Subject: Robotic lawn mower that needs no boundary wire

Hello,

We make battery packs, charging docks and plastic housings for garden tools. Our dealers lose sales because their robotic mowers need a wire laid round the lawn. Please design us one that finds its own way, in open lawn and also beside trees and house walls. We plan 20,000 a year. We have moulding presses and an assembly line, but processes and suppliers are yours to choose.

It should cut 1,500 m² once every two days, working 12 hours a day, on slopes up to 30%. Owners set the cut from their phone, anywhere from 25 to 80 mm. To fit our dock's roof and carton it may be at most 720 mm long, 510 mm wide and 340 mm high. It may weigh up to 15 kg, as people will pick it up by its outer body.

It must use our pack: 21.6 V, 9.8 Ah, 150 x 85 x 55 mm, 1.15 kg. We need 1.9 hours of mowing per charge at an average of 110 W. Our dock charges at 6.5 A through two flat, level prongs, 12 mm wide and 6 mm thick, at 38 mm centres and 118 mm above the ground.

It lives outdoors all season and gets hosed down, so we ask for IP25. If a wheel jams, its drive must survive 12 N m. The manual stop must survive a 100 N push, and must work even when hit at its edge. After a stop, or when the mower is lifted, the blades must stand still within 2 seconds. It has to pass EN 50636-2-107.

Parts and assembly together should stay under 450 euros. Blades should be quick to change from below.

Regards,
Product management, garden division

---

**What the lawn asks of the machine**

One charge holds 21.6 V x 9.8 Ah = 212 Wh, which gives 1.9 h at 110 W. Recharging takes 9.8 / 6.5 = 1.5 h plus the slow end of the charge, so about 1.8 h. The wheels turn at 38 rpm on a radius of 116 mm, which is 0.46 m/s.

With a 220 mm cutting circle and lanes of 180 mm, that sweeps 298 m²/h. I count half of it, for turns and edges. The lawn then takes 5.3 charges, or about 20 of the 24 hours allowed. A 180 mm circle with the same overlap would need about 25 hours, so 220 mm it is.

I plan with a mass of 13 kg, two thirds of it on the drive axle. Both figures are estimates. A 30% slope pulls back with 13 x 9.81 x 0.287 = 37 N, and grass adds about 10 N.

**Two driven wheels or four**

The two rear wheels carry about 85 N, so 47 N on the slope needs a grip of 0.55. Four driven wheels would need less. But even without brakes two more gearmotors weigh 1.75 kg, which takes the mower almost to the 15 kg limit, and they strain the cost aim. I drive two wheels and let two casters carry the nose.

Each wheel needs 47 x 0.116 / 2 = 2.7 N m. A 42 mm planetary gearmotor gives 5 N m rated and 12 N m peak. The 232 mm tyres put the axle at 116 mm, so the motors' undersides lie at 95 mm, inside a box whose underside is at 80 mm. With 180 mm tyres they would lie at 69 mm and push the box down.

At 12 N m the shaft's 10 mm steel hexagon sees a shear of at most about 72 MPa, where it is bored for the M6 thread. Pressed straight into the plastic wheel, that hexagon would load its 25 mm socket with about 19 MPa on average. A hub 21.8 mm across flats brings this down to about 5 MPa. The hub is sintered, because a hexagon inside and out would be dear to machine.

**Small blades that give way**

Three swinging blades of 35 x 18 x 0.6 mm hang under a 184 mm disc. At 3,000 rpm one blade of 2.5 g carries about 1 J. A rigid steel bar of 200 x 40 x 2 mm would carry 21 J into whatever it hits. A 65 W motor drives the disc directly with 65 / 314 = 0.21 N m.

A fixed shield covers the disc. Its 60 teeth reach 8 mm below the blades, with gaps of about 8 mm. Each tooth has a gusset outside, since a stone that passes under the bumper can take the wheels' whole push, about 50 N on grass.

**Changing the cut without tilting the disc**

Raising the nose on its casters would be simple. But 55 mm of change at the disc needs about 93 mm at the casters, and that tilts the disc by about 17 degrees. So the motor cup slides upright on two 8 mm stainless rods, from 20 to 90 mm of cut.

A Tr8 x 1.5 screw moves it at about 3 mm/s. Its lead angle is under 4 degrees, so it holds without power. The cutter weighs about 15 N and hangs 69 mm from the screw. At a friction of 0.3, the 30 mm sleeves raise the force to about 40 N, against 150 N available. An EPDM bellows closes the gap between cup and box, and the motor's cable hangs in a bow that follows the stroke.

**One dry box under a loose shell**

Battery, wheel motors and main electronics sit in one tub with a lid. A die-cast aluminium tub 2.5 mm thick would weigh 6.8 kg/m². Glass-filled PP at 3.5 mm weighs 3.9 kg/m² and suits the customer's presses. Sixteen screws squeeze a silicone ring from 4.4 to 3.5 mm. The battery lies low behind the axle, over a gasketed hatch.

The outer shell floats on four sprung posts. Switches on a separate bumper would miss a lift by the body and would need holes in the lid. Here each post carries a magnet, read through the lid by a Hall board. The shell moves 5 mm fore and aft and rises 4 mm, then four steel hangers carry the chassis. A caster that drops 6 mm reports a lift by the chassis.

**Finding the way**

Satellite positioning alone fades beside walls, and cameras alone have little to hold on to in open lawn. I use both. The satellite antenna and a panoramic camera stand under a clear PC dome, and a front camera and two side sensors watch for obstacles. The camera ends 4 mm under the dome's inside, and the mower stays at 305 mm high. The vision module's heat goes through an aluminium block to a finned sink on the lid.

**Stopping**

The stop key slides on one 12 mm stem in a tube 41 mm long. A push on the key's corner, 36 mm off centre, at a friction of 0.3, holds back 2 x 0.3 x 36 / 41 = 53% of the force, so the key still moves. A 17 mm tube would jam. The key's magnet acts on two sensor channels, and either one trips a latch. MOSFETs then short the blade and wheel motors through resistors, without the controller.

Shorted motors only slow the wheels. On a steep bank a stopped mower would creep, and might reach a child or a road. So each wheel motor has a brake at its rear, which a spring closes when the power is cut. At the wheel it has to hold 15 x 9.81 x 0.287 x 2/3 x 0.116 = 3.3 N m. That allows for the full 15 kg, and for two thirds of the pull on one wheel when the mower stands aslant. A brake of 0.06 N m holds 0.06 x 104 = 6.2 N m through the gearbox.

With its brake each gearmotor is 138 mm long, which leaves 36 mm between the two for the battery's leads. A coil takes 5 W to open its brake. Half the voltage keeps it open, so both take 2 x 5 / 4 = 2.5 W while mowing.

**How the pieces are made**

At 20,000 a year moulds pay for themselves, so most pieces are moulded, with about 1 degree of draft and even walls.
- Shell and top panel are PP; bumper, console and key are ASA.
- Tub, wheels, shield and lift frame are PP-GF30.
- Motor cup, motor flanges, disc and caster forks are PA6-GF30.
- The plate under the blade motor is die-cast aluminium, as it also sheds the motor's heat.
- Caster stems and axles are cold headed, gaskets die cut, and the heat sink is sawn from an extrusion.
- Motors, bearings, shaft seals, cameras, lead screw and vision module are bought.

**Looms, assembly and service**

Looms run along both sides of the tub. Every lead from the lid can be plugged in with the lid held 150 mm above.

The tub takes the wheel drives and casters first, then screw, rods, cutter and lift frame, then contacts and boards. The lid comes with posts, console and dome already fitted. Disc, wheels and battery follow, and the shell goes on last.

A blade changes with one screw from below. Four hanger screws free the shell, which then pulls off its posts.

**Check against the brief**

- 1,500 m² in two days: about 20 of 24 hours by calculation; the share lost to turns is to be tested.
- Cut of 25 to 80 mm: met, 20 to 90, set by a motor that the phone reaches by radio.
- 30% slope: torque met, 2.7 against 5 N m (4.0 at 15 kg with two thirds on one wheel); the brakes hold a stopped mower by calculation, 6.2 against 3.3 N m; grip of 0.55 on wet grass to be tested, and short of it the tyres need lugs deeper than 3.5 mm.
- Size: met, 645 x 456 x 305 mm against 720 x 510 x 340, also with 5 mm of shell travel.
- Mass: about 13 kg against 15, with 0.16 kg for the brakes, an estimate to be weighed. For lifting by the outer body, the pull on the hangers' inserts has yet to be worked out.
- Pack and dock: the bay fits the pack, and the contacts stand at 38 mm centres. The prongs lift their leaves by only 0.9 mm, which is to be tested with all tolerances; if these use it up, the leaves must sit lower.
- 1.9 h at 110 W: just enough with a new pack, 212 Wh against 209, with nothing in reserve for ageing, so the customer must say whether an older pack may run shorter; the average draw, with 2.5 W for the brakes, is to be tested.
- Guidance without a wire: to be tested beside walls and trees.
- IP25 and EN 50636-2-107: to be tested, above all the foot probe at the highest cut.
- A season outdoors: not shown; the PP and PC pieces need UV-stabilised grades, which aren't specified yet.
- 12 N m at a jammed wheel: shaft and socket hold by calculation, 72 MPa against about 200 for C45 steel in shear, and 5 against about 70 for PP-GF30. The gearbox is then at its peak rating, with no margin, so it and the wheel's spokes are to be tested, and a stronger gearbox chosen if it fails.
- 100 N on the stop: to be tested, as the console's top takes it in bending. Edge pushes don't jam it, by calculation.
- Blades still in 2 s: estimated at 1.4 s, to be tested. Raising the tail by the chassis leaves the casters down; sensing that takes a tilt sensor, which isn't in the model yet.
- Blade change from below: met, one screw for each of three blades.
- 450 euros: not costed, which must be done before release. Two driven wheels, the sintered hubs and the moulded tub serve it; the two brakes count against it.

Some weak spots stay open. The shell's 5 mm only senses a bump: the mower carries 1.4 J and the post springs absorb about 0.15 J, so the stems take the rest, and must be calculated for it. Changing the battery means undoing eight screws. And with its brakes closed, a mower that is switched off can't be rolled by hand, but has to be carried. I still have to ask the customer about these two.

design.py (build123d, millimetres) builds the pieces and their assembly, and ends with product, the parts list, where each made piece names the folder of its shop programs. Its other words: bodies: what moves as one, the first standing still; joins: how the copies of a body hold; joints: a tree, each at 0 in the pose drawn; lifted: off the floor for this move; stops: copies that meet at the end of a range; couples: gears, screws, belts and cables; rolls: how it runs on the floor; springs: their two ends; cables: drawn only; order: each copy with the way it comes from, and how far; show: about six seconds of the product at work; along: threaded on before the wire is fixed; yearly: how many are made in a year; spec: the ratings, loads, sizes and flows of such a product; drives: what moves each axis; tools: tool points with their payload; unit: two parts of one bought reducer or screw. Part 1 of 4:

FILE: design.py
import functools
import math

from build123d import *


# Boundary-free robotic lawn mower. The origin is on the ground under the middle of the drive axle; the nose points to -x.
SIDES = (-1, 1)  # left, right
ADD, CUT = Mode.ADD, Mode.SUBTRACT
DRAFT = 1.0
WALL = 3.5
INSIDE_R, OUTSIDE_R, ROOT_R = WALL / 2, WALL, 0.6  # where the walls of a moulding meet, and at the roots of its ribs
SHUT_OFF = 3.5  # the lean of faces on which the halves of a mould shut

# ---- Shell. Stations from nose to tail: wall at FOOT_Z (x, y), shoulder, top panel's edge, opening (x, y, z each), lip (height, width)
STATIONS = [
    (-452, 0, -449, 0, 162, -434, 0, 173, -414, 0, 192, 90, 7),
    (-445, 46, -442, 43, 163, -427, 42, 175, -411, 22, 194, 90, 7),
    (-427, 89, -423, 85, 166, -407, 80, 179, -398, 41, 198, 91, 7),
    (-399, 127, -394, 121, 171, -377, 109, 185, -371, 57, 202, 92, 7),
    (-363, 160, -357, 150, 176, -339, 128, 190, -337, 68, 207, 93, 7),
    (-317, 182, -314, 165, 180, -295, 134, 194, -297, 75, 211, 80, 3.5),
    (-266, 189, -267, 167, 180, -249, 133, 197, -254, 77, 215, 57, 2.5),
    (-219, 191, -222, 169, 177, -205, 134, 200, -211, 76, 219, 54, 2.5),
    (-180, 198, -185, 176, 174, -167, 143, 204, -172, 72, 223, 54, 2.5),
    (-148, 208, -155, 188, 175, -136, 157, 213, -138, 68, 226, 54, 2),
    (-121, 214, -129, 196, 197, -108, 163, 231, -109, 65, 229, 58, 1.5),
    (-91, 216, -96, 197, 225, -76, 161, 249, -79, 63, 232, 70, 1.5),
    (-50, 216, -54, 195, 245, -40, 156, 259, -47, 62, 235, 86, 1.5),
    (-2, 216, -4, 193, 253, 0, 152, 262, -16, 62, 238, 102, 2),
    (46, 218, 43, 192, 249, 40, 151, 258, 14, 61, 240, 116, 2),
    (92, 222, 86, 191, 240, 76, 149, 252, 38, 60, 242, 125, 2.5),
    (134, 220, 124, 182, 236, 105, 144, 248, 57, 56, 243, 128, 3),
    (162, 196, 151, 160, 234, 125, 129, 246, 68, 48, 243, 122, 4.5),
    (171, 156, 160, 130, 232, 131, 106, 243, 74, 38, 244, 117, 5),
    (172, 112, 161, 99, 230, 130, 82, 241, 76, 28, 244, 116, 5),
    (172, 75, 160, 69, 231, 126, 58, 242, 77, 19, 244, 116, 5),
    (172, 37, 158, 36, 235, 122, 30, 244, 77, 9, 244, 116, 5),
    (172, 0, 157, 0, 236, 121, 0, 245, 77, 0, 244, 116, 5),
]
FOOT_Z = 100
SKIRT_Z, TAIL_Z, LEG_Z = 44, 104, 119  # lower edge of the flanks, the tail and the arch's rear leg
ARCH_R, ARCH_Y = 125, 158  # wheel arch: radius about the axle, and where it begins
ARCH_BAND, BAND_H = [(-147, 20), (147, 20), (137, 250, 138), (-137, 250, 138)], 1.6  # raised band round each arch: x, z, radius
LIP_RISE = 9
SEAM = 0.5  # gap between neighbouring covers
LEDGE_W, LEDGE_DROP = 15, 4.6  # the ledge over which the top panel lies
PANEL_T, PANEL_LIP = 4, 8
SLOT_W, SLOT_H, SLOT_Z, SLOT_RIM = 90, 21, 118, 3  # charging slot, and the sunk rim round it
TAIL_FIELD = [(-128, 138, 10), (-74, 138, 6), (-58, 163, 6), (58, 163, 6), (74, 138, 6), (128, 138, 10), (122, 208, 10), (-122, 208, 10)]  # sunk field on the tail: y, z, radius
TAIL_RELIEF = 1.0
GATES = [((177, 0, TAIL_Z), "+X"), ((-460.2, 0, 82.5), "-X"), ((-137, 227.8, SKIRT_Z), "+Y"), ((-137, -227.8, SKIRT_Z), "-Y")]  # flat lands on the lower edge, where the gates are cut off
LOUVRES, LOUVRE_PITCH, LOUVRE_W, LOUVRE_H, LOUVRE_Z = 8, 14, 10, 15, 187  # blind louvres in it
PANEL_SCREWS, WELL_DEPTH = (2, 4, 7, 11, 15, 20), 15  # stations
# ---- Bumper
SEAM_NOSE, SEAM_END = (-460, 82), (-320, 87)  # x, z of its upper edge
BUMPER_END_X, BUMPER_Z, BUMPER_NOTCH = -286, 31, (120, 8)  # rear end, lower edge, half width and height of the raised middle
BUMPER_SWELL = [(10.5, 10), (10.5, 10), (11, 10), (11, 9.5), (10.5, 8), (8, 5), (6, 4.5)]  # beyond the wall at 20 under the seam and at the foot, by station
COMB_RIBS, COMB_PITCH, COMB_W, COMB_H = 21, 0.24, 6, 2.6  # ribs on the raised middle; the pitch is in stations
BUMPER_GATE = ((-467.7, 0, BUMPER_Z + BUMPER_NOTCH[1]), "-X")  # a flat land on the middle rib
BUMPER_FLANGE, BUMPER_SCREWS = 12, (1.4, 2.6, 3.8)  # its inner flange and the stations of its screws
# ---- Posts on which the shell floats
POSTS = [(-275, 106, 157), (88, 100, 193)]  # x, y, top of the lid
FLOAT, SHELL_LIFT, POST_PLAY = 5, 4, 0.25  # the shell's travel in a bump and when either end is lifted, and its play in the rear guides
POST_SPRING_D, POST_WIRE, POST_SPRING_L, SPIGOT_H = 26, 1.6, 18, 4.5
POST_FLANGE, POST_EARS, CAGE_D, CAGE_H = 2.5, 23, 32, 10.5
STEM_D, CATCH_D, CATCH_Z, CATCH_T, RAIL_Y = 9.4, 21.6, 2, 2, 5.5
BALL_D, BALL_Z, NECK_D, POST_SCREW_Z, SOCKET_D, SOCKET_Z = 11, 36.5, 9.6, 34, 17, 32
# ---- Hangers, by which the chassis hangs from the shell when the mower is carried
HANGERS = [(-370, 105, 25, 16), (135, 166, 70, 23)]  # x, y, length, depth of the hole in the shell's boss
HANGER_AF, HANGER_HOLE, HANGER_WASHER, EYE_T = 7, 20, (4.3, 25, 1.5), 5
INSERT_D, INSERT_L = 5.6, 6  # the hole for an M4 heat-set insert, whose knurls are 6.3 across
# ---- Dome and what it covers
DECK_X, DECK_Z, DECK_TILT = -270, 196, 6  # the sloping seat under the dome's crown
DOME_FRONT, DOME_REAR, DOME_HALF, DOME_TOP = 115, 178, 71, 305
DOME_T, GASKET_T, GASKET_SET = 3, 2, 1.4  # gaskets: free and squeezed
DOME_SEAT = [(-406, -23, 14), (-354, -65, 60), (-285, -78, 150), (-222, -86, 100), (-124, -64, 14), (-84, -22, 24)]
DOME_LUGS, LUG_D = [(-398, 0, 207), (-125, 56, 240)], 8.4  # x, y, top
DOME_EAR, EAR_HOLE = (-222, 79), 3.6
DECK_HOLE, DECK_WASHER = 3.8, (3.2, 8)  # the lid's holes leave room for the shrinkage of dome and cover, and sealing washers close them
DOME_FILLET = 1.5  # at its flange, under the top panel
COVER_GAP, COVER_T, COVER_BELT, COVER_TOP, COVER_RIM = 5, 2, 243, 249, 1.5
COVER_SCREWS = [(-365, 20), (-124, 18)]
POD_PLAN = [(-407, -26, 18), (-371, -49, 9), (-350, -28, 0)]
POD_BELT, POD_TOP, POD_WINDOW, POD_SCREW = 215, 231, (30, 9, 222.5), (-393, 20)
MAST_D, MAST_H, DISH_D, EYE_D, EYE_H = 29, 30, 62, 44, 18  # panoramic camera
MAST_SCREW, EYE_SCREW = 7, 19.5
GATE_RELIEF = 5  # a hole in the cover, in which the vestige of the mast's gate stands free
STALK_X, STALK_D, STALK_WALL, STALK_R, STALK_Z, STALK_FOOT = -226, 8, 0.8, 16, 286, 242  # wide enough for the camera's plug
LEAD_HOLE = 6.5  # passes a JST SH plug, and takes a slit seal
SIDE_EYE_X, SIDE_EYE_Z, SIDE_EYE_W, SIDE_EYE_SCREW = -335, 228, 15, (26, 237)
AERIAL_X, AERIAL_W, AERIAL_Z, AERIAL_HOLES, PLANE_T, PLANE_HOLE = -186, 54, 238, 22, 0.5, 5
# ---- Console
CONSOLE_PLAN = [(-80, -56, 10), (70, -54, 26)]
CONSOLE_SEAT, CONSOLE_TOP, CONSOLE_TILT, CONSOLE_T = 216, 233, 3, 2.5
FIELD_PLAN, FIELD_Z = [(-58, -40, 26), (60, -40, 16)], 231
CONSOLE_SCREWS, CONSOLE_DIVIDE = [(-71, 24), (50, 30)], -12
FILM_PLAN, FILM_T, KEY_HOLE, PILLOW_D, PILLOW_H = [(-57, -38.5, 24.5), (-15.3, -38.5, 3)], 1, 7, 7.6, 0.5
PANEL_KEYS, DISPLAY_X, DISPLAY_SIZE = [(-44, 23), (-34, 23), (-24, 23)], -37, (12, 32)
DISPLAY_BOARD, DISPLAY_Z, DISPLAY_SCREWS = (-37.5, 0, 43, 66), 222.7, [(-54, 12), (-21, 13)]
BUTTON_AT, RAIN_AT, PAD_Z = (-64, 42), (-68, 7), 235
RAIN_PIN = [(0, -12), (1.2, -12), (1.5, -11.5), (1.5, 0), (2.75, 0), (2.75, 1.2, 0.5), (0, 1.2)]
KEY_X, KEY_L, KEY_W, KEY_EDGE, KEY_TOP, KEY_TRAVEL = 18, 64, 54, 248, 256, 3
KEY_GUIDE_Y, KEY_GUIDE_Z, KEY_GUIDE_L, KEY_SPRING_D, KEY_SPRING_L, KEY_WIRE = 16, 224, 17.5, 13, 14, 0.9  # two loose stems that hold the key in and keep it from turning
KEY_STEM_D, KEY_STEM_Z, KEY_TUBE_L, KEY_WELL_Z, KEY_DRAIN = 12, 208.6, 41, 205, 20  # it slides in one tube, long enough not to jam when its edge is hit
# ---- Wheels
AXLE_Z, TYRE_R, RIM_R, TYRE_W = 116, 116, 100, 42
WHEEL_Y = 214  # face of the rim
LUGS, LUG_DEPTH, GROOVE_W = 40, 3.5, 5.5
SPOKE_W, SPOKE_GROOVE, HUB_R, WHEEL_POSE = 21, (72, 34, 6, 1.2), 37, 4  # groove: radius of its middle, length, width, depth
BARREL_R = 108
CAP_D, CAP_H, CAP_BUTTON_D, CAP_BUTTON_T = 62, 6, 22, 2
CASTER_X, CASTER_Y, CASTER_TRAIL, CASTER_D, CASTER_W, CASTER_RIBS, CASTER_POSE = -331, 124, 17, 70, 30, 24, -40
CROWN_Z, TOWER_Z, STEM_DIA, AXLE_DIA, PIN_PLAY, CLIP_END, CHEEK_Y, CASTER_HUB, AXLE_WASHER = 77, 90, 8, 6, 0.06, 3.5, 21.1, 16, (6.4, 11, 1.6)
DROP, DROP_MAGNET = 6, (4, 3)  # off the ground a caster drops, and takes its magnet (N42, marked pole up) away from a Hall switch
SWITCH_ON, SWITCH_OFF = 15, 11  # mT: the switch is a unipolar one of low sensitivity
SWITCH_SIZE, SWITCH_Z, SWITCH_TURN, SWITCH_SCREWS, SWITCH_LEAD = (44, 11, 5), 161.5, 58, (27, 35), 46  # the last two from the caster's stem
SPACER_D, SPACER_WALL, AXLE_SPACER = 12, 1.5, (6.2, 10, 20)
# ---- Chassis
TUB_PLAN = [(-398, -66, 20), (-326, -82, 30), (-286, -146, 22), (138, -146, 30)]
RIM_PLAN = [(-414, -62, 30), *TUB_PLAN[1:]]  # the seal runs ahead of the wall at the nose
FLOOR_Z, FLOOR_T, BAY_Z, BAY_X, RIM_Z, BRIM, TUB_DRAFT = 103.5, 4, 80, -58, 150, 15, 2
LID_SCREWS = [(-420.5, 56), (-340, 90), (-255, 156.5), (-155, 156.5), (-56, 156.5), (56, 156.5), (136.6, 144.6), (148.5, 45)]
LID_Z = RIM_Z + 2 * WALL
LID_FILLET, SPINE_R, STEP_R = 1.5, 2.5, 1.2  # as large as the posts' feet, the gaskets and the heads of the lid's screws allow
SPINE_PLAN = [(-408, -24, 15), (-355, -67, 60), (-285, -80, 150), (-222, -88, 100), (-115, -64, 100), (73, -57, 27)]
SPINE_OPENING = [(-356, -24, 12), (-305, -54, 40), (-200, -54, 60), (-136, -34, 20)]
PANORAMA_NOTCH, SATELLITE_NOTCH, PANORAMA_CABLE, SATELLITE_CABLE = (-225, -59), (-218, -59), 2.5, 1.4  # keyholes in the opening's edge keep the dome's leads off the cutter
NOTCH_MOUTH, NOTCH_THROAT = 4, 0.7  # the mouth narrows to this share of the lead's diameter
HUMP_PLAN = [(-50, -124, 16), (121, -124, 16)]
VENT_AT = (96, 64)  # over the buzzer
PACK_X, PACK_L, PACK_W, PACK_H, PAD_T = 74, 85, 150, 55, 3
HATCH_PLAN, HATCH_RIB, HATCH_SCREWS = [(8, -93, 9), (134, -93, 9)], 6, [(21, 30), (40, 86), (108, 86), (127, 30)]
CHANNEL_X, CHANNEL_Y = 16, 11  # for the pack's leads, down the front of its bay
MAIN_BOARD, MAIN_MIDDLE, MAIN_Z, MAIN_SCREWS = (72, 0, 112, 200), (-11, 0), 150, [(36, 25), (36, 61), (110, 66), (110, 0)]
VISION_BOARD, VISION_Z, VISION_HOLES = (-160, -101, 140, 66), 117, (64, 27)
MODULE_X, MODULE_SIZE, SINK_SCREW = -136, (52, 44, 5), 20
SINK_Y, SINK_SIZE, SINK_BASE, SINK_EARS = -106, (66, 50, 32), 4, 26  # the module's heat sink stands outside, on the lid
BLOCK_HEAD, BLOCK_WEB, BLOCK_FLANGE, BLOCK_PAD, BLOCK_PAD_SET = (28, 26), 12, 3, 3, 2.4  # the block that leads up to it, and its pad: free and squeezed
DRIVER_X, SPREADER, SPREADER_SCREWS, GAP_PAD = -16, (24, 200, 6), (26.5, 61.5, 95), 0.5  # under the motor drivers, about the board's origin; each driver lies between two screws
BOARD_T, HALL_HOLES, HALL_STAND = 1.6, 11, 4
HOLDER_X, HOLDER_DEPTH, HOLDER_SCREW_Y, GROMMET_Z, TERMINAL_T, TERMINAL_L = -407, 26, 38, 115, 0.6, 9.5
CONTACT_Y, CONTACT_W, CONTACT_T, CONTACT_X, CONTACT_Z = 19, 20, 0.4, -410, 113
CONTACT_FOOT, CONTACT_RISE, CONTACT_REACH, CONTACT_TIP, CONTACT_LEAD, CONTACT_R = 4.5, 7.5, 17, 5, 30, 0.8
CONTACT_NECK, CONTACT_WINGS = 15, 12  # width of the foot, and where the leaf widens to rest on its ledges
# ---- Wheel drives: 42 mm planetary gearmotor with a 25 pilot, four M4 on a 35 circle and a holding brake at its rear
SEAT_Y, SEAT_BORE, SEAT_SCREW = 156, 48, (32, 18)
GEARBOX_D, GEARBOX_PCD, GEARMOTOR_L, BRAKE_L, PILOT_D, SHAFT_D, SHAFT_AF, FLANGE_T = 42, 35, 138, 26, 25, 12, 10, 4
LIMITER_D = 6  # steel sleeves in the flange take the clamp of the gearbox's screws
NOSE_H, NOSE_WEB, WEB_BORE = 13, (7, 9), 18.4  # the flange's nose, and the web between its bearing and its seal
HUB_AF, HUB_L, HUB_Z = 22, 30, -12  # sintered hub; its top under the face of the rim
# ---- Cutter, from the underside of the blades
DISC_X, CUT_HEIGHT, CUT_RANGE = -185, 50, (20, 90)
DISC_R, BLADES, BLADE_PIVOT_R, DISC_Z, DISC_SCREW_R = 92, 3, 83, 1.2, 14.5
BLADE_L, BLADE_W, BLADE_T, BLADE_EYE, BLADE_HOLE, BLADE_BEVEL = 35, 18, 0.6, 8.4, 6.3, 20  # its outer corners sweep the 220 cutting circle
DISC_HUB = dict(spigot=14, flange=40, flange_t=6, boss=18, top=13, bore=8, key=2)
SHIELD_R, CUP_Z, CUP_TOP, CUP_D, MOTOR_D, MOTOR_L, MOTOR_PCD = 118, 18, 121, 66, 57, 62, 38
SHIELD_TEETH, TOOTH_R, TOOTH_W, TOOTH_Z = 60, SHIELD_R - 1.3, 4.4, -8  # a comb that reaches below the blades, with gaps of 8
GUSSET_T, GUSSET_R, GUSSET_TOP = 3, 121.5, 11  # a gusset outside each tooth runs from its tip up the skirt
SHIELD_GATE = ((GUSSET_R, 0, 2), "+X")  # a flat land on the rear gusset
PLATE_D, PLATE_SPIGOT, PLATE_FLAT, PLATE_LAND, PLATE_T, PLATE_DRAFT, SPINDLE_D, SPINDLE_SEAL = 64.6, 50, 23.5, 29, 2.5, 2, 10, (18, 4)
CLIP_X, BLADE_CABLE, CABLE_EXIT = 66, 5, 20  # the motor's cable, from the spindle
COLLAR_D, CUFF_H, FOLDS, FOLD_DEPTH, FOLD_R, BELLOWS_T, WIPER_D = 79, 7, 4, 17, 1.1, 1, 69.4
ROD_X, ROD_Y, ROD_D, SLEEVE_L, SLEEVE_BORE, END_PLAY = -243, 36, 8, 30, 8.2, 0.7  # rods and screw have end play under the frame
ROD_SLOT = 0.6  # the frame holds one rod in a slot, so much longer than wide
SCREW_X, LEAD, JOURNAL_D, NUT_SCREW = -254, 1.5, 5, 8  # Tr8 x 1.5
FRAME_PLAN, FRAME_Z, FRAME_FOOT, FRAME_SCREWS = [(-303, -27, 8), (-286, -49, 8), (-236, -49, 0)], 221, 119, [(-246, 58), (-303, 44)]
GEAR_MODULE, GEAR_TEETH, PINION_TEETH, GEAR_Z, GEAR_W = 1, 40, 17, 226.5, 6
HOME_AT = (-268, 33)
# ---- Holes for thread-forming screws of 3.9, 2.9 and 2.2: pilot, clearance, boss
BIG, MID, SMALL = (3.1, 4.3, 8), (2.3, 3.2, 6), (1.75, 2.5, 4.6)
MAGNET_D, MAGNET_H, MAGNET_SEAT, MAGNET_SUNK = 6, 3, 6.2, 0.3  # grade N42, glued in with the marked pole toward the sensors
BONDED_T = 1  # steel washers with a rubber lip, under the screws that pass from wet to dry
PANEL_THREAD, NUT_H, BUTTON_GRIP = 12, 2.5, 4.5  # power button and vent: M12 x 1
SEAT_GRIP = 0.08  # a moulded bearing seat is so much smaller than its bearing; shoulders hold each bearing along its axis
BEARINGS = {"608": (8, 22, 7, 12.5), "625": (5, 16, 5, 8.5), "6801": (12, 21, 5, 14.9), "626": (6, 19, 6, 10.6)}  # bore, outside, width, inner ring
# ---- Plugs, on each board about its own origin
MAIN_PLUGS = {"battery": (-60, 0), "charge": (-60, 16), "vision": (-60, -18), "left wheel": (-60, -44), "right wheel": (-60, 44), "blade": (-60, 79), "lift": (-35.5, -94), "home": (1, -94), "left drop": (-50, -94),
              "right drop": (-2, 96), "front left": (13, -94), "rear left": (28, -94), "front right": (13, 94), "rear right": (28, 94), "stop": (39, -16), "display": (39, 18)}
VISION_PLUGS = {"main": (60, 4), "panorama": (-50, 28), "front": (-34, 28), "left eye": (-19, 28), "right eye": (-5, 28), "satellite": (-64, 11), "LoRa": (-64, -14), "Wi-Fi": (60, -14)}
DISPLAY_PLUGS, HALL_PLUG = {"main": (4, 0), "rain": (-14, 0), "button": (-8, 15)}, (0, 9)
FLEX_AERIALS = {"LoRa": (-226, -116), "Wi-Fi": (-82, -116)}  # under the lid

POST_SEAT = CAGE_H + POST_SPRING_L
SPIGOT_R = POST_SPRING_D / 2 - POST_WIRE - 0.15
FLOOR_TOP = FLOOR_Z + FLOOR_T
SOCKET_TOP = FLOOR_TOP + 7
SLEEVE_Z = SOCKET_TOP - CUT_RANGE[0]
PINION_X = SCREW_X - GEAR_MODULE * (GEAR_TEETH + PINION_TEETH) / 2
SPACER_L = RIM_Z - TOWER_Z - 2 * BEARINGS["608"][2]
STALK_REACH = STALK_X - DECK_X - EYE_D / 2 - 1.7
ROD_L = FRAME_Z - FLOOR_TOP
HANGER_Z = RIM_Z - EYE_T - SHELL_LIFT
BAY_ROOF = BAY_Z + PACK_H + 2
SINK_Z = LID_Z + GASKET_SET
BLOCK_H = SINK_Z - BLOCK_PAD_SET - VISION_Z - BOARD_T - MODULE_SIZE[2]
PLATE_Z = CUP_Z - PLATE_T
SEAL_TOP = CUP_Z + WALL - 2.1  # under the blade motor's pilot
BELLOWS_L = CUT_HEIGHT + CUP_TOP - WALL - FLOOR_TOP - 1


# ---------------------------------------------------------------- Shapes that many pieces share
def lean(height, angle=DRAFT):
    return abs(height) * math.tan(math.radians(angle))


def peg(x, y, z0, z1, d, draft=DRAFT):
    """A round boss or hole, d across at z0, that narrows toward z1 (or widens, with a negative draft)."""
    at = Plane((x, y, z0), x_dir=(1, 0, 0), z_dir=(0, 0, z1 - z0))
    return Solid.make_cone(d / 2, d / 2 - lean(z1 - z0, draft), abs(z1 - z0), at) if draft else Solid.make_cylinder(d / 2, abs(z1 - z0), at)


def block(x0, x1, y0, y1, z0, z1):
    return Solid.make_box(abs(x1 - x0), abs(y1 - y0), abs(z1 - z0), Plane((min(x0, x1), min(y0, y1), min(z0, z1))))


def outline(corners, out=0.0, at=Plane.XY):
    """A face from corners (x, y) or (x, y, radius), grown by out on all sides."""
    points, edges, ends = [Vector(*c[:2]) for c in corners], [], []
    turn = math.copysign(1, sum(a.cross(b).Z for a, b in zip(points, points[1:] + points[:1])))
    for k, p in enumerate(points):
        a, b = (p - points[k - 1]).normalized(), (points[(k + 1) % len(points)] - p).normalized()
        mitre = Vector(a.Y + b.Y, -a.X - b.X) * (turn / (1 + a.dot(b)))
        convex = math.copysign(1, a.cross(b).Z * turn)
        r = max(corners[k][2] + out * convex, 0.3) if corners[k][2:] and corners[k][2] else 0
        p, back = p + mitre * out, r * math.tan(math.acos(max(-1, min(1, a.dot(b)))) / 2)
        ends.append((p - a * back, p - (mitre - mitre.normalized()) * r * convex, p + b * back, r))
    for (start, middle, end, r), following in zip(ends, ends[1:] + ends[:1]):
        edges += ([Edge.make_three_point_arc(start, middle, end)] if r else []) + [Edge.make_line(end, following[0])]
    return at * Face(Wire(edges))


def oblong(x, y, length, width, r=0):
    return [(x + a * length / 2, y + b * width / 2, r) for a, b in ((-1, -1), (1, -1), (1, 1), (-1, 1))]


def both_sides(corners):
    """Corners of one side, completed by their mirror image in y."""
    return [*corners, *((c[0], -c[1], *c[2:]) for c in corners[::-1] if c[1])]


def slab(corners, z0, z1, out=0.0, draft=DRAFT, at=Plane.XY):
    """A prism on an outline at z0 that narrows toward z1 (or widens, with a negative draft)."""
    way = at.z_dir * (z1 - z0)
    prism = Solid.extrude(outline(corners, out, at.offset(z0)), way)
    sides = [face for face in prism.faces() if abs(face.normal_at().dot(at.z_dir)) < 0.5]
    return prism.draft(sides, Plane(at.offset(z0).origin, z_dir=way), draft) if draft else prism


def rib(a, b, z0, z1, t=1.8, draft=0.5):
    """A rib from a to b, t thick at its root z0."""
    a, b = Vector(*a), Vector(*b)
    side = Vector((b - a).Y, -(b - a).X).normalized() * (t / 2)
    return slab([(p.X, p.Y) for p in (a + side, b + side, b - side, a - side)], z0, z1, draft=draft)


def section(points):
    """Half a section (radius, z), to be revolved about z."""
    return outline(points, at=Plane.XZ)


def part_way(a, b, share):
    """The section a (share 0) or b (1), or one between them, which has no radii."""
    return {0: a, 1: b}.get(share) or [(p[0] + (q[0] - p[0]) * share, p[1] + (q[1] - p[1]) * share) for p, q in zip(a, b)]


def turned(points, x=0, y=0, z=0):
    return Pos(x, y, z) * Solid.revolve(section(points), 360, Axis.Z)


def polar(r, angle, x=0, y=0):
    return x + r * math.cos(math.radians(angle)), y + r * math.sin(math.radians(angle))


def around(count, r, start=0, x=0, y=0):
    return [polar(r, start + 360 * k / count, x, y) for k in range(count)]


def mirrored(spots):
    return [(x, s * y, *rest) for x, y, *rest in spots for s in (SIDES if y else (1,))]


def spun(shape, count, start=0):
    return [Rot(0, 0, start + 360 * k / count) * shape for k in range(count)]


def hexagon(af):
    return around(6, af / math.sqrt(3), 30)


def sloping(x, z, angle):
    """A plane through x, z that rises toward the tail."""
    return Plane((x, 0, z)).rotated((0, -angle, 0))


def above(plane, up=0.0):
    """All that lies over a plane."""
    return Solid.make_box(1200, 600, 200, plane.offset(up)).moved(Location(-plane.x_dir * 600 - plane.y_dir * 300))


def lying(shape, at, way):
    """A shape built along z, laid along the given way."""
    return Plane(at, z_dir=way) * shape


def corners_of(solid, hollow, low=-1000, high=1000):
    """The sharp edges of a solid between two heights: its inside corners if hollow, else its outside ones."""
    faces = {}
    for face in solid.faces():
        for edge in face.edges():
            faces.setdefault(edge, []).append(face)

    def wanted(p, a, b):
        return low < p.Z < high and a.get_angle(b) > 30 and solid.is_inside(p + (a - b) * 0.1) == hollow

    return [edge for edge, pair in faces.items() if len(pair) == 2 and wanted(edge @ 0.5, *(face.normal_at(edge @ 0.5) for face in pair))]


def rounded(solid, radius, hollow=False, low=-1000, high=1000):
    """The solid with these corners rounded."""
    return solid.solid().fillet(radius, corners_of(solid.solid(), hollow, low, high))


SIDE_VIEW = Plane((0, 0, 0), x_dir=(1, 0, 0), z_dir=(0, -1, 0))  # sketch in x, z
END_VIEW = Plane.YZ  # sketch in y, z


# ---------------------------------------------------------------- Sculpted skins, lofted through rings that run from nose to tail
def along(ring, k):
    """The direction of a ring at station k."""
    flip = lambda p: Vector(p.X, -p.Y, p.Z)
    return ((ring[k + 1] if k + 1 < len(ring) else flip(ring[-2])) - (ring[k - 1] if k else flip(ring[1]))) / 2


def outward(ring, k):
    return Vector(-along(ring, k).Y, along(ring, k).X).normalized()


def shifted(ring, out=0.0, up=0.0, z=None):
    """The ring moved outward in plan, and up or to the level z."""
    return [p + outward(ring, k) * out + Vector(0, 0, up if z is None else z - p.Z) for k, p in enumerate(ring)]


def between(a, b, t):
    return [p + (q - p) * t for p, q in zip(a, b)]


def inside(rings, depth):
    """Rings that lie depth under the skin through the given ones."""
    def normal(j, k, i):
        return (rings[i + 1][k] - rings[i][k]).cross(along(rings[j], k)).normalized()

    def sunk(j, k):
        a, b = normal(j, k, max(j - 1, 0)), normal(j, k, min(j, len(rings) - 2))
        return rings[j][k] - (a + b) * (depth / (1 + a.dot(b)))

    return [[sunk(j, k) for k in range(len(ring))] for j, ring in enumerate(rings)]


def creased(rings, blends):
    """Bands that run straight from ring to ring; each corner is blended over the given width."""
    bands, last = [], rings[0]
    for before, ring, after, width in zip(rings, rings[1:], rings[2:], blends):
        a, b = ([p + (q - p).normalized() * width for p, q in zip(ring, other)] for other in (before, after))
        bands += [[last, a], [a, between(between(a, b, 0.5), ring, 0.5), b]] if width else [[last, ring]]
        last = b if width else ring
    return bands + [[last, rings[-1]]]


def ring_edge(ring):
    last = len(ring) - 1
    return Edge.make_spline(ring, [along(ring, 0), along(ring, last)], parameters=list(range(last + 1)), scale=False)


def skin(bands, closed=False):
    """A solid through bands of rings, with its mirror image; bands that don't meet are bridged. If it isn't closed, its first and last ring are flat."""
    bridges = [[a[-1], b[0]] for a, b in zip(bands, bands[1:] + bands[:1] * closed) if a[-1] is not b[0]]
    faces = [Shell.make_loft([Wire([ring_edge(r)]) for r in band], ruled=len(band) == 2).faces()[0] for band in bands + bridges]
    faces += [f.mirror(Plane.XZ) for f in faces]
    if not closed:
        faces += [Face(Wire([e, e.mirror(Plane.XZ)])) for e in (ring_edge(bands[0][0]), ring_edge(bands[-1][-1]))]
    solid = Solid(Shell(faces))
    return solid if solid.volume > 0 else Solid(solid.wrapped.Reversed())


def backward(bands):
    return [band[::-1] for band in bands[::-1]]


def at_station(ring, u):
    """The point of a ring at station u, which may lie between two."""
    return Vector(ring_edge(ring).geom_adaptor().Value(u).Coord())


# ---------------------------------------------------------------- Floating shell
FOOT = [Vector(s[0], s[1], FOOT_Z) for s in STATIONS]
SHOULDER, PANEL_EDGE, OPENING = ([Vector(*s[i:i + 3]) for s in STATIONS] for i in (2, 5, 8))


def wall_ring(heights, outs=None):
    """The shell's wall at a height for each station, moved outward by outs."""
    outs = outs or [0] * len(FOOT)
    return [f + (s - f) * ((z - f.Z) / (s.Z - f.Z)) + outward(FOOT, k) * out for k, (f, s, z, out) in enumerate(zip(FOOT, SHOULDER, heights, outs))]


def seam_z(x):
    return SEAM_NOSE[1] + (SEAM_END[1] - SEAM_NOSE[1]) * (x - SEAM_NOSE[0]) / (SEAM_END[0] - SEAM_NOSE[0])


def panel_ring(t):
    """The top panel's face, from its edge (0) to the opening (1): crowned at the nose, saddled between the arches."""
    def point(e, o):
        crown = min(max((o.Z - e.Z) / 2.4, 1.5), 8)
        z = (1 - t) ** 3 * e.Z + 3 * (1 - t) ** 2 * t * (e.Z + crown) + 3 * (1 - t) * t * t * (o.Z - 3) + t ** 3 * o.Z
        return Vector(e.X + (o.X - e.X) * t, e.Y + (o.Y - e.Y) * t, z)
    return [point(e, o) for e, o in zip(PANEL_EDGE, OPENING)]


def under_panel(width, drop):
    """A ring that lies width inside the panel's edge and drop under its face."""
    shares = [min(width / (o - e).length, 0.5) for e, o in zip(PANEL_EDGE, OPENING)]
    return [panel_ring(t)[k] - Vector(0, 0, drop) for k, t in enumerate(shares)]


def shell_rings():
    lips, widths = [s[11] for s in STATIONS], [s[12] for s in STATIONS]
    return [wall_ring([20] * len(FOOT), widths), wall_ring(lips, widths), wall_ring([z + LIP_RISE for z in lips]), SHOULDER, PANEL_EDGE]


def shell_bands(depth):
    """The shell's face (depth 0), or what lies depth under it, from below the skirt to the inner edge of the ledge."""
    rings = shell_rings()
    if not depth:
        step = under_panel(0.3, LEDGE_DROP)
        return creased(rings, (2.5, 2.5, 5)) + [[step, under_panel(LEDGE_W, LEDGE_DROP)]]
    rings = inside(rings, depth)
    rings[0] = shifted(rings[0], z=20)
    outs = [outward(PANEL_EDGE, k) for k in range(len(FOOT))]
    rings[4] = [p + (q - p) * ((depth * 0.95 - (p - e).dot(out)) / (q - p).dot(out)) for p, q, e, out in zip(rings[4], rings[3], PANEL_EDGE, outs)]
    step = shifted(under_panel(0, LEDGE_DROP + depth * 0.9), depth * 0.55)
    return creased([*rings, step, under_panel(LEDGE_W + 0.2, LEDGE_DROP + depth * 0.9)], (2.5, 2.5, 4, 0, 0))


def shell_room():
    """The room under the shell, up to the middle of its wall."""
    bands = shell_bands(WALL / 2)
    return skin(bands + [[bands[-1][-1], shifted(OPENING, -8, z=200)]])


def arch_bands(depth):
    """The raised bands (depth 0), or the hollows behind them that keep the wall even."""
    face, back = (creased(inside(shell_rings(), depth + d), (2.5, 2.5, 5)) for d in (-BAND_H, WALL / 2))
    layer = skin(face + backward(back), closed=True)
    return [layer & slab(ARCH_BAND, s * (ARCH_Y + 20), s * 300, -depth, 0, SIDE_VIEW) for s in SIDES]


def bumper_side(out=0.0):
    """The bumper's outline as seen from the side."""
    corners = [(-520, -20), (BUMPER_END_X + 4, -20), (BUMPER_END_X - 2, 62, 50), (BUMPER_END_X - 17, seam_z(BUMPER_END_X - 17), 22), (-520, seam_z(-520))]
    return slab(corners, -300, 300, out, 0, SIDE_VIEW)


def below_skirt(up=0.0):
    """All that lies under the shell's lower edge: bumper, flanks, wheel arches and tail."""
    rake = [(-330, -20), (260, -20), (260, TAIL_Z), (40, TAIL_Z), (0, SKIRT_Z), (-330, SKIRT_Z)]
    front, rear = polar(ARCH_R, 177, 0, AXLE_Z), polar(ARCH_R, 4, 0, AXLE_Z)
    legs = [(-150, 0), (176, 0), (176, TAIL_Z - 0.5), (164, TAIL_Z - 0.5, 20), (150, LEG_Z - 2, 20), (rear[0] + 0.4, LEG_Z, 3), rear, front, (front[0] - 4.2, SKIRT_Z - 0.5, 7), (-150, SKIRT_Z - 0.5)]
    with BuildPart() as room:
        add([slab(rake, -300, 300, up, 0, SIDE_VIEW), bumper_side(SEAM + up)])
        for s in SIDES:
            add([slab(legs, s * ARCH_Y, s * 300, up, 0, SIDE_VIEW), Solid.make_cylinder(ARCH_R + up, 300 - ARCH_Y, Plane((0, s * ARCH_Y, AXLE_Z), x_dir=(0, 0, -1), z_dir=(0, s, 0)))])
    return room.part


def charging_slot(out=0.0):
    return slab(oblong(0, SLOT_Z, SLOT_W, SLOT_H, 4), -432, -520, out, -2, END_VIEW)


@functools.cache
def bumper_screws():
    ring = wall_ring([seam_z(f.X) for f in FOOT])
    return mirrored([(round(p.X, 1), round(p.Y, 1), round(seam_z(p.X) + 0.5, 1)) for p in (at_station(ring, u) for u in BUMPER_SCREWS)])


@functools.cache
def panel_screws():
    """x, y, the panel's face and the floor of the well in the ledge."""
    ring = under_panel(8.5, 0)
    return mirrored([(round(p.X), round(p.Y), p.Z, round(p.Z - WELL_DEPTH)) for p in (ring[k] for k in PANEL_SCREWS)])


def wells(depth):
    """The screw wells in the ledge: their hollows (depth 0), or their walls, which end in the ledge."""
    edge, inner, cups = under_panel(0.3, LEDGE_DROP + 1.5), under_panel(LEDGE_W, LEDGE_DROP + 1.5), []
    for k, (x, y, top, floor) in zip(PANEL_SCREWS, panel_screws()[1::2]):
        cup, ledge = peg(x, y, floor - depth, top + 2, MID[2] + 1 + 2 * depth, -DRAFT), Plane(edge[k], z_dir=(inner[k] - edge[k]).cross(along(edge, k)))
        cups.append(cup.split(ledge, Keep.BOTTOM) if depth else cup)
    return cups + [cup.mirror(Plane.XZ) for cup in cups]


def bumper_boss(x, y, z):
    """It hangs in the lip, and its top slopes as the lip does."""
    out = Vector(x - DECK_X, y).normalized()
    return peg(x, y, z, z + 19, MID[2] + 0.4, -0.5).split(Plane((x, y, z + 13.4), z_dir=out * LIP_RISE + Vector(0, 0, 7)), Keep.BOTTOM)


def tail_field(out=0.0):
    return slab(TAIL_FIELD, 140, 230, out, 0, END_VIEW)


def sunk_wall(depth, heights=(TAIL_Z + 26, 216)):
    return skin([[shifted(wall_ring([z] * len(FOOT), [-depth] * len(FOOT)), z=z) for z in heights]])


def slot_rim(out, depth):
    return charging_slot(SLOT_RIM + out) - sunk_wall(depth, (SLOT_Z - 20, SLOT_Z + 20))


def hanger_seats():
    """x, y, the foot of the shell's boss and the depth of its hole."""
    return mirrored([(x, y, HANGER_Z + length, depth) for x, y, length, depth in HANGERS])


def gate_land(at, way):
    out = {"X": Vector(1, 0), "Y": Vector(0, 1)}[way[1]] * float(way[0] + "1")
    return Plane(at, x_dir=out, z_dir=(0, 0, 1)) * block(-2, 0, -2.5, 2.5, 0, 3)


@functools.cache
def make_shell():
    with BuildPart() as field:
        add(tail_field())
        add(sunk_wall(TAIL_RELIEF), mode=CUT)
        louvres = [slab(oblong((k - (LOUVRES - 1) / 2) * LOUVRE_PITCH, LOUVRE_Z, LOUVRE_W, LOUVRE_H, 2), 135, 235, 0, 0, END_VIEW) for k in range(LOUVRES)]
        add(louvres, mode=CUT)
    with BuildPart() as shell:
        add(skin(shell_bands(0) + backward(shell_bands(WALL)), closed=True))
        add(arch_bands(0))
        add(arch_bands(WALL), mode=CUT)
        add([below_skirt(), charging_slot(), slot_rim(0, TAIL_RELIEF), field.part], mode=CUT)
        add([bumper_boss(*spot) for spot in bumper_screws()] + wells(2) + [gate_land(*gate) for gate in GATES])
        add(Compound([peg(x, y, z, z + 40, INSERT_D + 3.8, -0.5) for x, y, z, _ in hanger_seats()]) & shell_room())
        add([hole for x, y, z, depth in hanger_seats() for hole in (peg(x, y, z, z + INSERT_L + 1, INSERT_D, 0), peg(x, y, z, z + depth, INSERT_D - 0.3, 1.5))], mode=CUT)
        add([peg(x, y, z - 2, z + 9.5, MID[0], 0.5) for x, y, z in bumper_screws()] + wells(0) + [peg(x, y, floor + 1, floor - 4, MID[1], 0) for x, y, _, floor in panel_screws()], mode=CUT)
    return shell.part


def panel_bands(depth):
    shares = [0.012, 0.25, 0.5, 0.74, 0.95]
    return [[shifted(panel_ring(t), up=-depth) for t in shares]]


def under_top_panel(depth):
    """The room under the top panel, up to depth beneath its face."""
    face = panel_bands(depth)[0]
    return skin([[shifted(face[0], 1, z=150), face[0]], face, [face[-1], shifted(face[-1], -1, z=170)]])


def panel_sides():
    """The bands of the top panel's face and of its back, each from the rim to the foot of the lip."""
    (face,), (back,) = panel_bands(0), panel_bands(PANEL_T)
    lip, foot = [face[-1], shifted(OPENING, 0.9, -0.9), shifted(OPENING, 0, -3)], shifted(OPENING, -0.2, -PANEL_LIP)
    return [face, lip, [lip[-1], foot]], [[*back[:-1], shifted(OPENING, 3.4, -PANEL_T - 0.4)], [shifted(OPENING, 2.4, -PANEL_LIP), foot]]


def panel_bosses():
    """For the panel's screws and the posts' rubber sockets."""
    bosses = [peg(x, y, floor, top + 4, MID[2], -0.5) - peg(x, y, floor, top - PANEL_T - 1, MID[0], 0.5) for x, y, top, floor in panel_screws()]
    return bosses + [peg(x, y, z + SOCKET_Z, z + 62, SOCKET_D + 4, -0.5) - peg(x, y, z + SOCKET_Z, z + 63, SOCKET_D, 0.5) for x, y, z in mirrored(POSTS)]


@functools.cache
def make_top_panel():
    face, back = panel_sides()
    with BuildPart() as panel:
        add(skin(face + backward(back), closed=True))
        add(Compound(panel_bosses()) & under_top_panel(PANEL_T / 2))
    return panel.part


def bumper_rings():
    count = len(FOOT)
    swell = BUMPER_SWELL + BUMPER_SWELL[-1:] * (count - len(BUMPER_SWELL))
    seams = [seam_z(min(f.X, -250)) for f in FOOT]
    top = wall_ring(seams, [max(s[12], 4.5) + 0.4 for s in STATIONS])
    top = [Vector(p.X, p.Y, seam_z(min(p.X, -250)) - 0.2) for p in top]
    return top, wall_ring([z - 20 for z in seams], [s[0] for s in swell]), shifted(wall_ring([BUMPER_Z] * count, [s[1] for s in swell]), z=BUMPER_Z)


def bumper_notch(up=0.0):
    half, rise = BUMPER_NOTCH
    return slab([(-half - 22, BUMPER_Z - 4), (half + 22, BUMPER_Z - 4), (half, BUMPER_Z + rise, 6), (-half, BUMPER_Z + rise, 6)], -520, -380, up, 0, END_VIEW)


def comb():
    """Upright ribs that stand out at the bumper's foot and run out under its belt."""
    _, belt, foot = bumper_rings()

    def rib_at(u):
        low, high = at_station(foot, u), at_station(belt, u)
        way = Vector(ring_edge(foot).geom_adaptor().DN(u, 1).Coord()).normalized()
        rise = (high - low - way * (high - low).dot(way)) * 0.85
        cuts = [(low, COMB_H + 0.6, COMB_W), (low + rise, COMB_H / 3, COMB_W - 1.2)]
        return Solid.make_loft([outline(oblong((out - 1.6) / 2, 0, out + 1.6, width), at=Plane(p, x_dir=(-way.Y, way.X, 0), z_dir=(0, 0, 1))).outer_wire() for p, out, width in cuts], ruled=True)

    ribs = [rib_at(k * COMB_PITCH) for k in range(COMB_RIBS // 2 + 1)]
    return ribs + [one.mirror(Plane.XZ) for one in ribs[1:]]


@functools.cache
def make_bumper():
    top, belt, foot = bumper_rings()
    edge = lambda out, down: [Vector(p.X, p.Y, seam_z(min(p.X, -250)) - down) for p in shifted(top, out)]
    with BuildPart() as bumper:
        face = creased([top, belt, foot], (5,))
        back = creased([shifted(foot, -WALL), shifted(belt, -WALL), edge(-2.4, 2.8), edge(-BUMPER_FLANGE - 0.1, 2.8), edge(-BUMPER_FLANGE, 0.2)], (5, 1.5, 0))
        add(skin(face + back, closed=True))
        add(bumper_side(), mode=Mode.INTERSECT)
        add(comb())
        add(bumper_notch(), mode=CUT)
        add([peg(x, y, z, z - 4, MID[2] + 0.6, 0) for x, y, z in bumper_screws()] + [gate_land(*BUMPER_GATE)])
        add([peg(x, y, z + 1, z - 5, MID[1], 0) for x, y, z in bumper_screws()], mode=CUT)
    return bumper.part


def make_post_foot(guided):
    """A cage round the stem's catch, which lets it rise until the hangers bear. The nose floats every way; at the rear two cheeks guide the stem fore and aft."""
    ceiling = CATCH_Z + CATCH_T + SHELL_LIFT + 0.5
    with BuildPart() as foot:
        extrude(outline(oblong(0, 0, 2 * POST_EARS + 9, CAGE_D + 8, 18)), POST_FLANGE)
        add([peg(0, 0, 1, CAGE_H, CAGE_D + 4.8), peg(0, 0, CAGE_H, CAGE_H + SPIGOT_H, 2 * SPIGOT_R)])
        chamfer(foot.edges().sort_by(Axis.Z)[-1], 0.5)
        add(peg(0, 0, 0, ceiling, CAGE_D), mode=CUT)
        Hole(STEM_D / 2 + FLOAT)
        with Locations(*around(2, POST_EARS)):
            Hole(MID[1] / 2)
        if guided:
            add([block(-CAGE_D / 2, CAGE_D / 2, s * (STEM_D / 2 + POST_PLAY), s * (STEM_D / 2 + POST_PLAY + 2), ceiling, CAGE_H + 2) & peg(0, 0, 0, POST_SEAT, STEM_D + 2 * FLOAT + 1, 0) for s in SIDES])
    return foot.part


def make_front_post_foot():
    return make_post_foot(guided=False)


def make_rear_post_foot():
    return make_post_foot(guided=True)


def make_post_stem():
    """It carries a magnet down to the lid. Its catch stands on two rails under the shell's weight, and holds it in the foot."""
    catch, pocket, pilot = CATCH_Z + CATCH_T, CATCH_Z + MAGNET_SUNK + MAGNET_H, POST_SEAT - 9
    with BuildPart() as stem:
        revolve(section([(MAGNET_SEAT / 2, CATCH_Z), (CATCH_D / 2, CATCH_Z), (CATCH_D / 2, catch), (STEM_D / 2 + 0.03, catch), (STEM_D / 2 - 0.2, POST_SEAT), (MID[0] / 2, POST_SEAT), (MID[0] / 2 - 0.08, pilot), (0, pilot),
                         (0, pilot - 2), (2.1, pilot - 2), (2.3, pocket), (MAGNET_SEAT / 2, pocket)]))
    return stem.part

@functools.cache
def make_post_head():
    """The spring's seat and a ball. Its plate lies flat on the rubber socket, which keeps the post upright under the shell."""
    seat, low, plate = POST_SEAT, POST_SEAT - SPIGOT_H, SOCKET_Z - 1.5
    with BuildPart() as head:
        revolve(section([(0, seat), (STEM_D / 2 - 0.1, seat), (STEM_D / 2 - 0.05, low), (6.3, low), (6.4, seat), (SPIGOT_R - 1.8, seat), (SPIGOT_R - 1.7, low), (SPIGOT_R - 0.4, low), (SPIGOT_R, low + 0.6), (SPIGOT_R, seat),
                         (POST_SPRING_D / 2, seat + 0.05), (POST_SPRING_D / 2, plate - 0.1), (NECK_D / 2, plate), (NECK_D / 2, BALL_Z), (0, BALL_Z)]))
        with Locations((0, 0, BALL_Z)):
            Sphere(BALL_D / 2)
        add([peg(0, 0, POST_SCREW_Z, BALL_Z + BALL_D, 6, -DRAFT), peg(0, 0, seat, POST_SCREW_Z, MID[1], 0)], mode=CUT)
    return head.part


def make_post_socket():
    """A grommet, 0.8 tight in the top panel. Its hollow lies 0.3 above the ball, and so draws the head's plate up."""
    r, plate = SOCKET_D / 2, SOCKET_Z - 1.5
    with BuildPart() as socket:
        revolve(section([(NECK_D / 2, BALL_Z + 4), (r - 1.2, BALL_Z + 4), (r + 0.3, BALL_Z + 2.5), (r + 0.4, SOCKET_Z), (r + 2, SOCKET_Z), (r + 2, plate), (BALL_D / 2 + 0.1, plate), (NECK_D / 2, plate + 1.6)]))
        with Locations((0, 0, BALL_Z + 0.3)):
            Sphere(BALL_D / 2, mode=CUT)
    return socket.part


def make_post_spring():
    return make_ring(POST_SPRING_D - 2 * POST_WIRE, POST_SPRING_D, POST_SPRING_L)


# ---------------------------------------------------------------- Dome, cameras and console
DECK = sloping(DECK_X, DECK_Z, DECK_TILT)
CONSOLE_FACE = sloping(CONSOLE_PLAN[0][0], CONSOLE_TOP, CONSOLE_TILT)


def deck_z(x):
    return DECK_Z + (x - DECK_X) * math.tan(math.radians(DECK_TILT))


def on_deck(corners):
    """Corners of a plan in the coordinates of the sloping seat."""
    return [((c[0] - DECK_X) / math.cos(math.radians(DECK_TILT)), *c[1:]) for c in corners]


def dome_point(k, angle, depth=0.0, up=0.0):
    """Station k of 12 from the nose, at an angle from the seat (0) to the crown (90), depth under the dome's face."""
    c, s, fullness = math.cos(math.radians(angle)), math.sin(math.radians(angle)), 2 / 2.4
    front, rear, half = ((size - depth) * c ** power * (1 - 0.04 * s) for size, power in ((DOME_FRONT, 0.9), (DOME_REAR, 1.15), (DOME_HALF, 0.95)))
    u, v = -math.cos(math.pi * k / 12), math.sin(math.pi * k / 12) * (0 < k < 12)
    x = DECK_X + (rear - front) / 2 + (rear + front) / 2 * math.copysign(abs(u) ** fullness, u)
    return Vector(x, half * v ** fullness * (1 - 0.05 * u), (deck_z(x) + up) * (1 - s) + (DOME_TOP - depth) * s)


def dome_body(depth, up):
    rings = [[dome_point(k, angle, depth, up) for k in range(13)] for angle in (0, 12, 24, 36, 48, 59, 69, 78, 86)]
    return skin([rings[:-1] + [shifted(rings[-1], z=rings[-1][6].Z)]])


def cover_rings(depth, up):
    def belt_angle(k):
        return min((a / 10 for a in range(600)), key=lambda a: abs(dome_point(k, a, COVER_GAP + depth).Z - COVER_BELT + depth / 2))

    angles = [belt_angle(k) for k in range(13)]
    foot, waist, belt = ([dome_point(k, angles[k] * t, COVER_GAP + depth, up * (not t)) for k in range(13)] for t in (0, 0.5, 1))
    belt = shifted(belt, z=COVER_BELT - depth / 2)
    return foot, waist, belt, shifted(belt, -10, z=COVER_TOP - depth)


def cover_body(depth, up):
    """The black cover follows the dome up to its belt, and is bevelled to a flat top. Inside, the belt is blended."""
    foot, waist, belt, top = cover_rings(depth, up)
    (_, flank), *bevel = creased([waist, belt, top], (1.5 * (depth == COVER_T),))
    return skin([[foot, waist, flank], *bevel])


def cover_rim():
    """A low rim that frames the top."""
    rings = [shifted(cover_rings(0, 0)[-1], -back, up) for back, up in ((0.8, -0.5), (1.8, COVER_RIM), (3.4, COVER_RIM), (3.8, -0.5))]
    return skin([list(pair) for pair in zip(rings, rings[1:])], closed=True)


@functools.cache
def make_dome():
    flange = GASKET_SET + DOME_T
    with BuildPart() as dome:
        extrude(outline(on_deck(both_sides(DOME_SEAT)), at=DECK.offset(GASKET_SET)), DOME_T, dir=(0, 0, 1))
        add(dome_body(0, GASKET_SET + 1))
        fillet(corners_of(dome.part, hollow=True), DOME_FILLET)
        add(dome_body(DOME_T, 0), mode=CUT)
        add([peg(x, y, deck_z(x) + flange - 1, top, LUG_D) for x, y, top in mirrored(DOME_LUGS)] + [peg(x, y, deck_z(x) + flange - 1, deck_z(x) + flange + 0.7, 7, 0) for x, y in mirrored([DOME_EAR])])
        add([peg(x, y, deck_z(x) - 1, deck_z(x) + 2.5, MID[2], 0) & above(DECK) for x, y in dome_screws()])  # stops that set the gasket's squeeze
        add([peg(x, y, deck_z(x) - 1, top - 2.5, MID[0] + 0.3, 0.5) for x, y, top in mirrored(DOME_LUGS)], mode=CUT)
        add([peg(x, y, deck_z(x) - 1, deck_z(x) + 6, d, 0) for x, y, d in seat_holes()], mode=CUT)
    return dome.part


def dome_screws():
    return mirrored([*(lug[:2] for lug in DOME_LUGS), DOME_EAR, POD_SCREW])


def seat_holes():
    """Holes through the dome's flange: its two ears, the pod's screws and the front camera's lead."""
    return [*mirrored([(*DOME_EAR, EAR_HOLE), (*POD_SCREW, MID[1])]), (POD_SCREW[0] + 1, 10.5, LEAD_HOLE)]


def dome_gasket_cuts():
    """Outline, window and holes (x, y, d) of the dome's gasket, in the plane of the seat."""
    window = both_sides([(round(p.X, 1), -round(p.Y, 1)) for p in (dome_point(k, 0, 1.5) for k in range(13))])
    return on_deck(both_sides(DOME_SEAT)), on_deck(window), on_deck([*((x, y, MID[2] + 0.5) for x, y in dome_screws()), seat_holes()[-1]])


def make_gasket(edge, windows, holes=(), thickness=GASKET_T):
    with BuildPart() as gasket:
        extrude(outline(edge), thickness, dir=(0, 0, 1))
        for window in windows:
            extrude(outline(window), thickness, dir=(0, 0, 1), mode=CUT)
        for x, y, d in holes:
            add(peg(x, y, 0, thickness, d, 0), mode=CUT)
    return gasket.part


def make_dome_gasket():
    edge, window, holes = dome_gasket_cuts()
    return make_gasket(edge, [window], holes)


def side_window(side):
    return slab(oblong(SIDE_EYE_X, SIDE_EYE_Z, SIDE_EYE_W, SIDE_EYE_W, 3), -side * 37, -side * 110, 0, -DRAFT, SIDE_VIEW)


def aerial_screws():
    return [c[:2] for c in oblong(AERIAL_X, 0, 2 * AERIAL_HOLES, 2 * AERIAL_HOLES)]


@functools.cache
def make_inner_cover():
    ceiling = COVER_TOP - COVER_T
    hung = [(x, y, AERIAL_Z) for x, y in aerial_screws()] + mirrored([(SIDE_EYE_X, *SIDE_EYE_SCREW)])
    with BuildPart() as cover:
        add(cover_body(0, 0))
        add(cover_body(COVER_T, -1), mode=CUT)
        add(cover_rim())
        within = cover_body(COVER_T / 2, 0) & above(DECK, 0.05)
        add([(peg(x, y, deck_z(x) - 1, COVER_TOP, MID[2] - 0.6, -0.5) - peg(x, y, deck_z(x) - 2, min(deck_z(x) + 22, 232), MID[0], 0.5)) & within for x, y in mirrored(COVER_SCREWS)])
        add([peg(x, y, ceiling + 1, z, SMALL[2] + 0.3) for x, y, z in hung] + [peg(STALK_X, 0, ceiling + 1, STALK_FOOT - 1.5, STALK_D + 3.6)])
        add([peg(x, y, z, ceiling, SMALL[0], 0.5) for x, y, z in hung] + [peg(DECK_X, y, ceiling - 1, COVER_TOP, d, 0) for _, y, d in mirrored([(0, MAST_SCREW, MID[1]), (0, 0, GATE_RELIEF)])], mode=CUT)
        add([peg(STALK_X, 0, COVER_TOP, STALK_FOOT, STALK_D + 0.2, 0), peg(STALK_X, 0, COVER_TOP, STALK_FOOT - 2, STALK_D - 2 * STALK_WALL, 0), *(side_window(s) for s in SIDES)], mode=CUT)
    return cover.part


def make_camera_mast():
    r, dish = MAST_D / 2, DISH_D / 2
    with BuildPart() as mast:
        revolve(section([(0, 0), (r, 0, 1.5), (r + 1.2, MAST_H - 2, 1), (dish - 1, MAST_H - 2, 2), (dish, MAST_H + 2.5), (dish - 2, MAST_H + 2.5), (dish - 2.6, MAST_H), (r - 0.8, MAST_H), (r - 2, 2), (0, 2)]))
        add([peg(0, s * MAST_SCREW, 1, 11, MID[2]) for s in SIDES])
        add([peg(0, s * MAST_SCREW, 0, 9.5, MID[0], 0.5) for s in SIDES] + [peg(0, s * EYE_SCREW, MAST_H - 3, MAST_H, 2.9, 0) for s in SIDES], mode=CUT)
    return mast.part


def make_camera_stalk():
    """A bent tube that leads the panoramic camera's cable down."""
    with BuildPart() as stalk:
        with BuildLine(Plane.XZ):
            FilletPolyline((0, 0), (0, STALK_Z - STALK_FOOT), (-STALK_REACH, STALK_Z - STALK_FOOT), radius=STALK_R)
        with BuildSketch():
            Circle(STALK_D / 2)
            Circle(STALK_D / 2 - STALK_WALL, mode=CUT)
        sweep()
    return stalk.part


def make_ground_plane():
    with BuildPart() as plane:
        extrude(outline(oblong(0, 0, AERIAL_W, AERIAL_W, 4)), PLANE_T)
        with GridLocations(2 * AERIAL_HOLES, 2 * AERIAL_HOLES, 2, 2):
            Hole(SMALL[1] / 2)
        Hole(PLANE_HOLE / 2)
    return plane.part


def pod_room(depth):
    return slab(both_sides(POD_PLAN), POD_TOP - depth, 170, -2.2 - depth, -0.6)


def pod_window():
    width, height, z = POD_WINDOW
    return slab(oblong(0, z, width, height, 4), POD_PLAN[0][0] + 7, POD_PLAN[0][0] - 40, 0, -DRAFT, END_VIEW)


@functools.cache
def make_camera_pod():
    plan, seat = both_sides(POD_PLAN), GASKET_SET + DOME_T
    with BuildPart() as pod:
        add(slab(plan, POD_BELT, POD_TOP, draft=2))
        fillet(pod.edges().group_by(Axis.Z)[-1], 2.5)
        add(slab(plan, POD_BELT, 175, -1.5, 0.6))
        add(pod_room(2.4), mode=CUT)
        add([peg(x, y, 178, POD_TOP - 1, MID[2] - 1, -0.5) for x, y in mirrored([POD_SCREW])])
        add(above(DECK, seat), mode=Mode.INTERSECT)
        add([peg(x, y, 180, deck_z(x) + 21, MID[0] + 0.1, 0.5) for x, y in mirrored([POD_SCREW])], mode=CUT)
        add([pod_window(), slab(oblong(POD_PLAN[0][0], 0, 20, 17, 2), 170, POD_BELT - 0.1, draft=1), dome_body(-SEAM, 0)], mode=CUT)
        add(dome_body(-SEAM - DOME_FILLET, 0) - above(DECK, seat + DOME_FILLET), mode=CUT)  # clears the fillet at the dome's foot
    return pod.part


def console_body(depth, foot):
    with BuildPart() as body:
        add(slab(both_sides(CONSOLE_PLAN), foot, 250, -depth, 2))
        add(above(CONSOLE_FACE, -depth), mode=CUT)
        fillet(body.faces().sort_by(Axis.Z)[-1].edges(), CONSOLE_T / 2 if depth else 2)
        add(rounded(slab(both_sides(FIELD_PLAN), FIELD_Z - depth, 250, depth * 0.9, -6), ROOT_R + depth / 2, high=FIELD_Z + 1), mode=CUT)
    return body.part
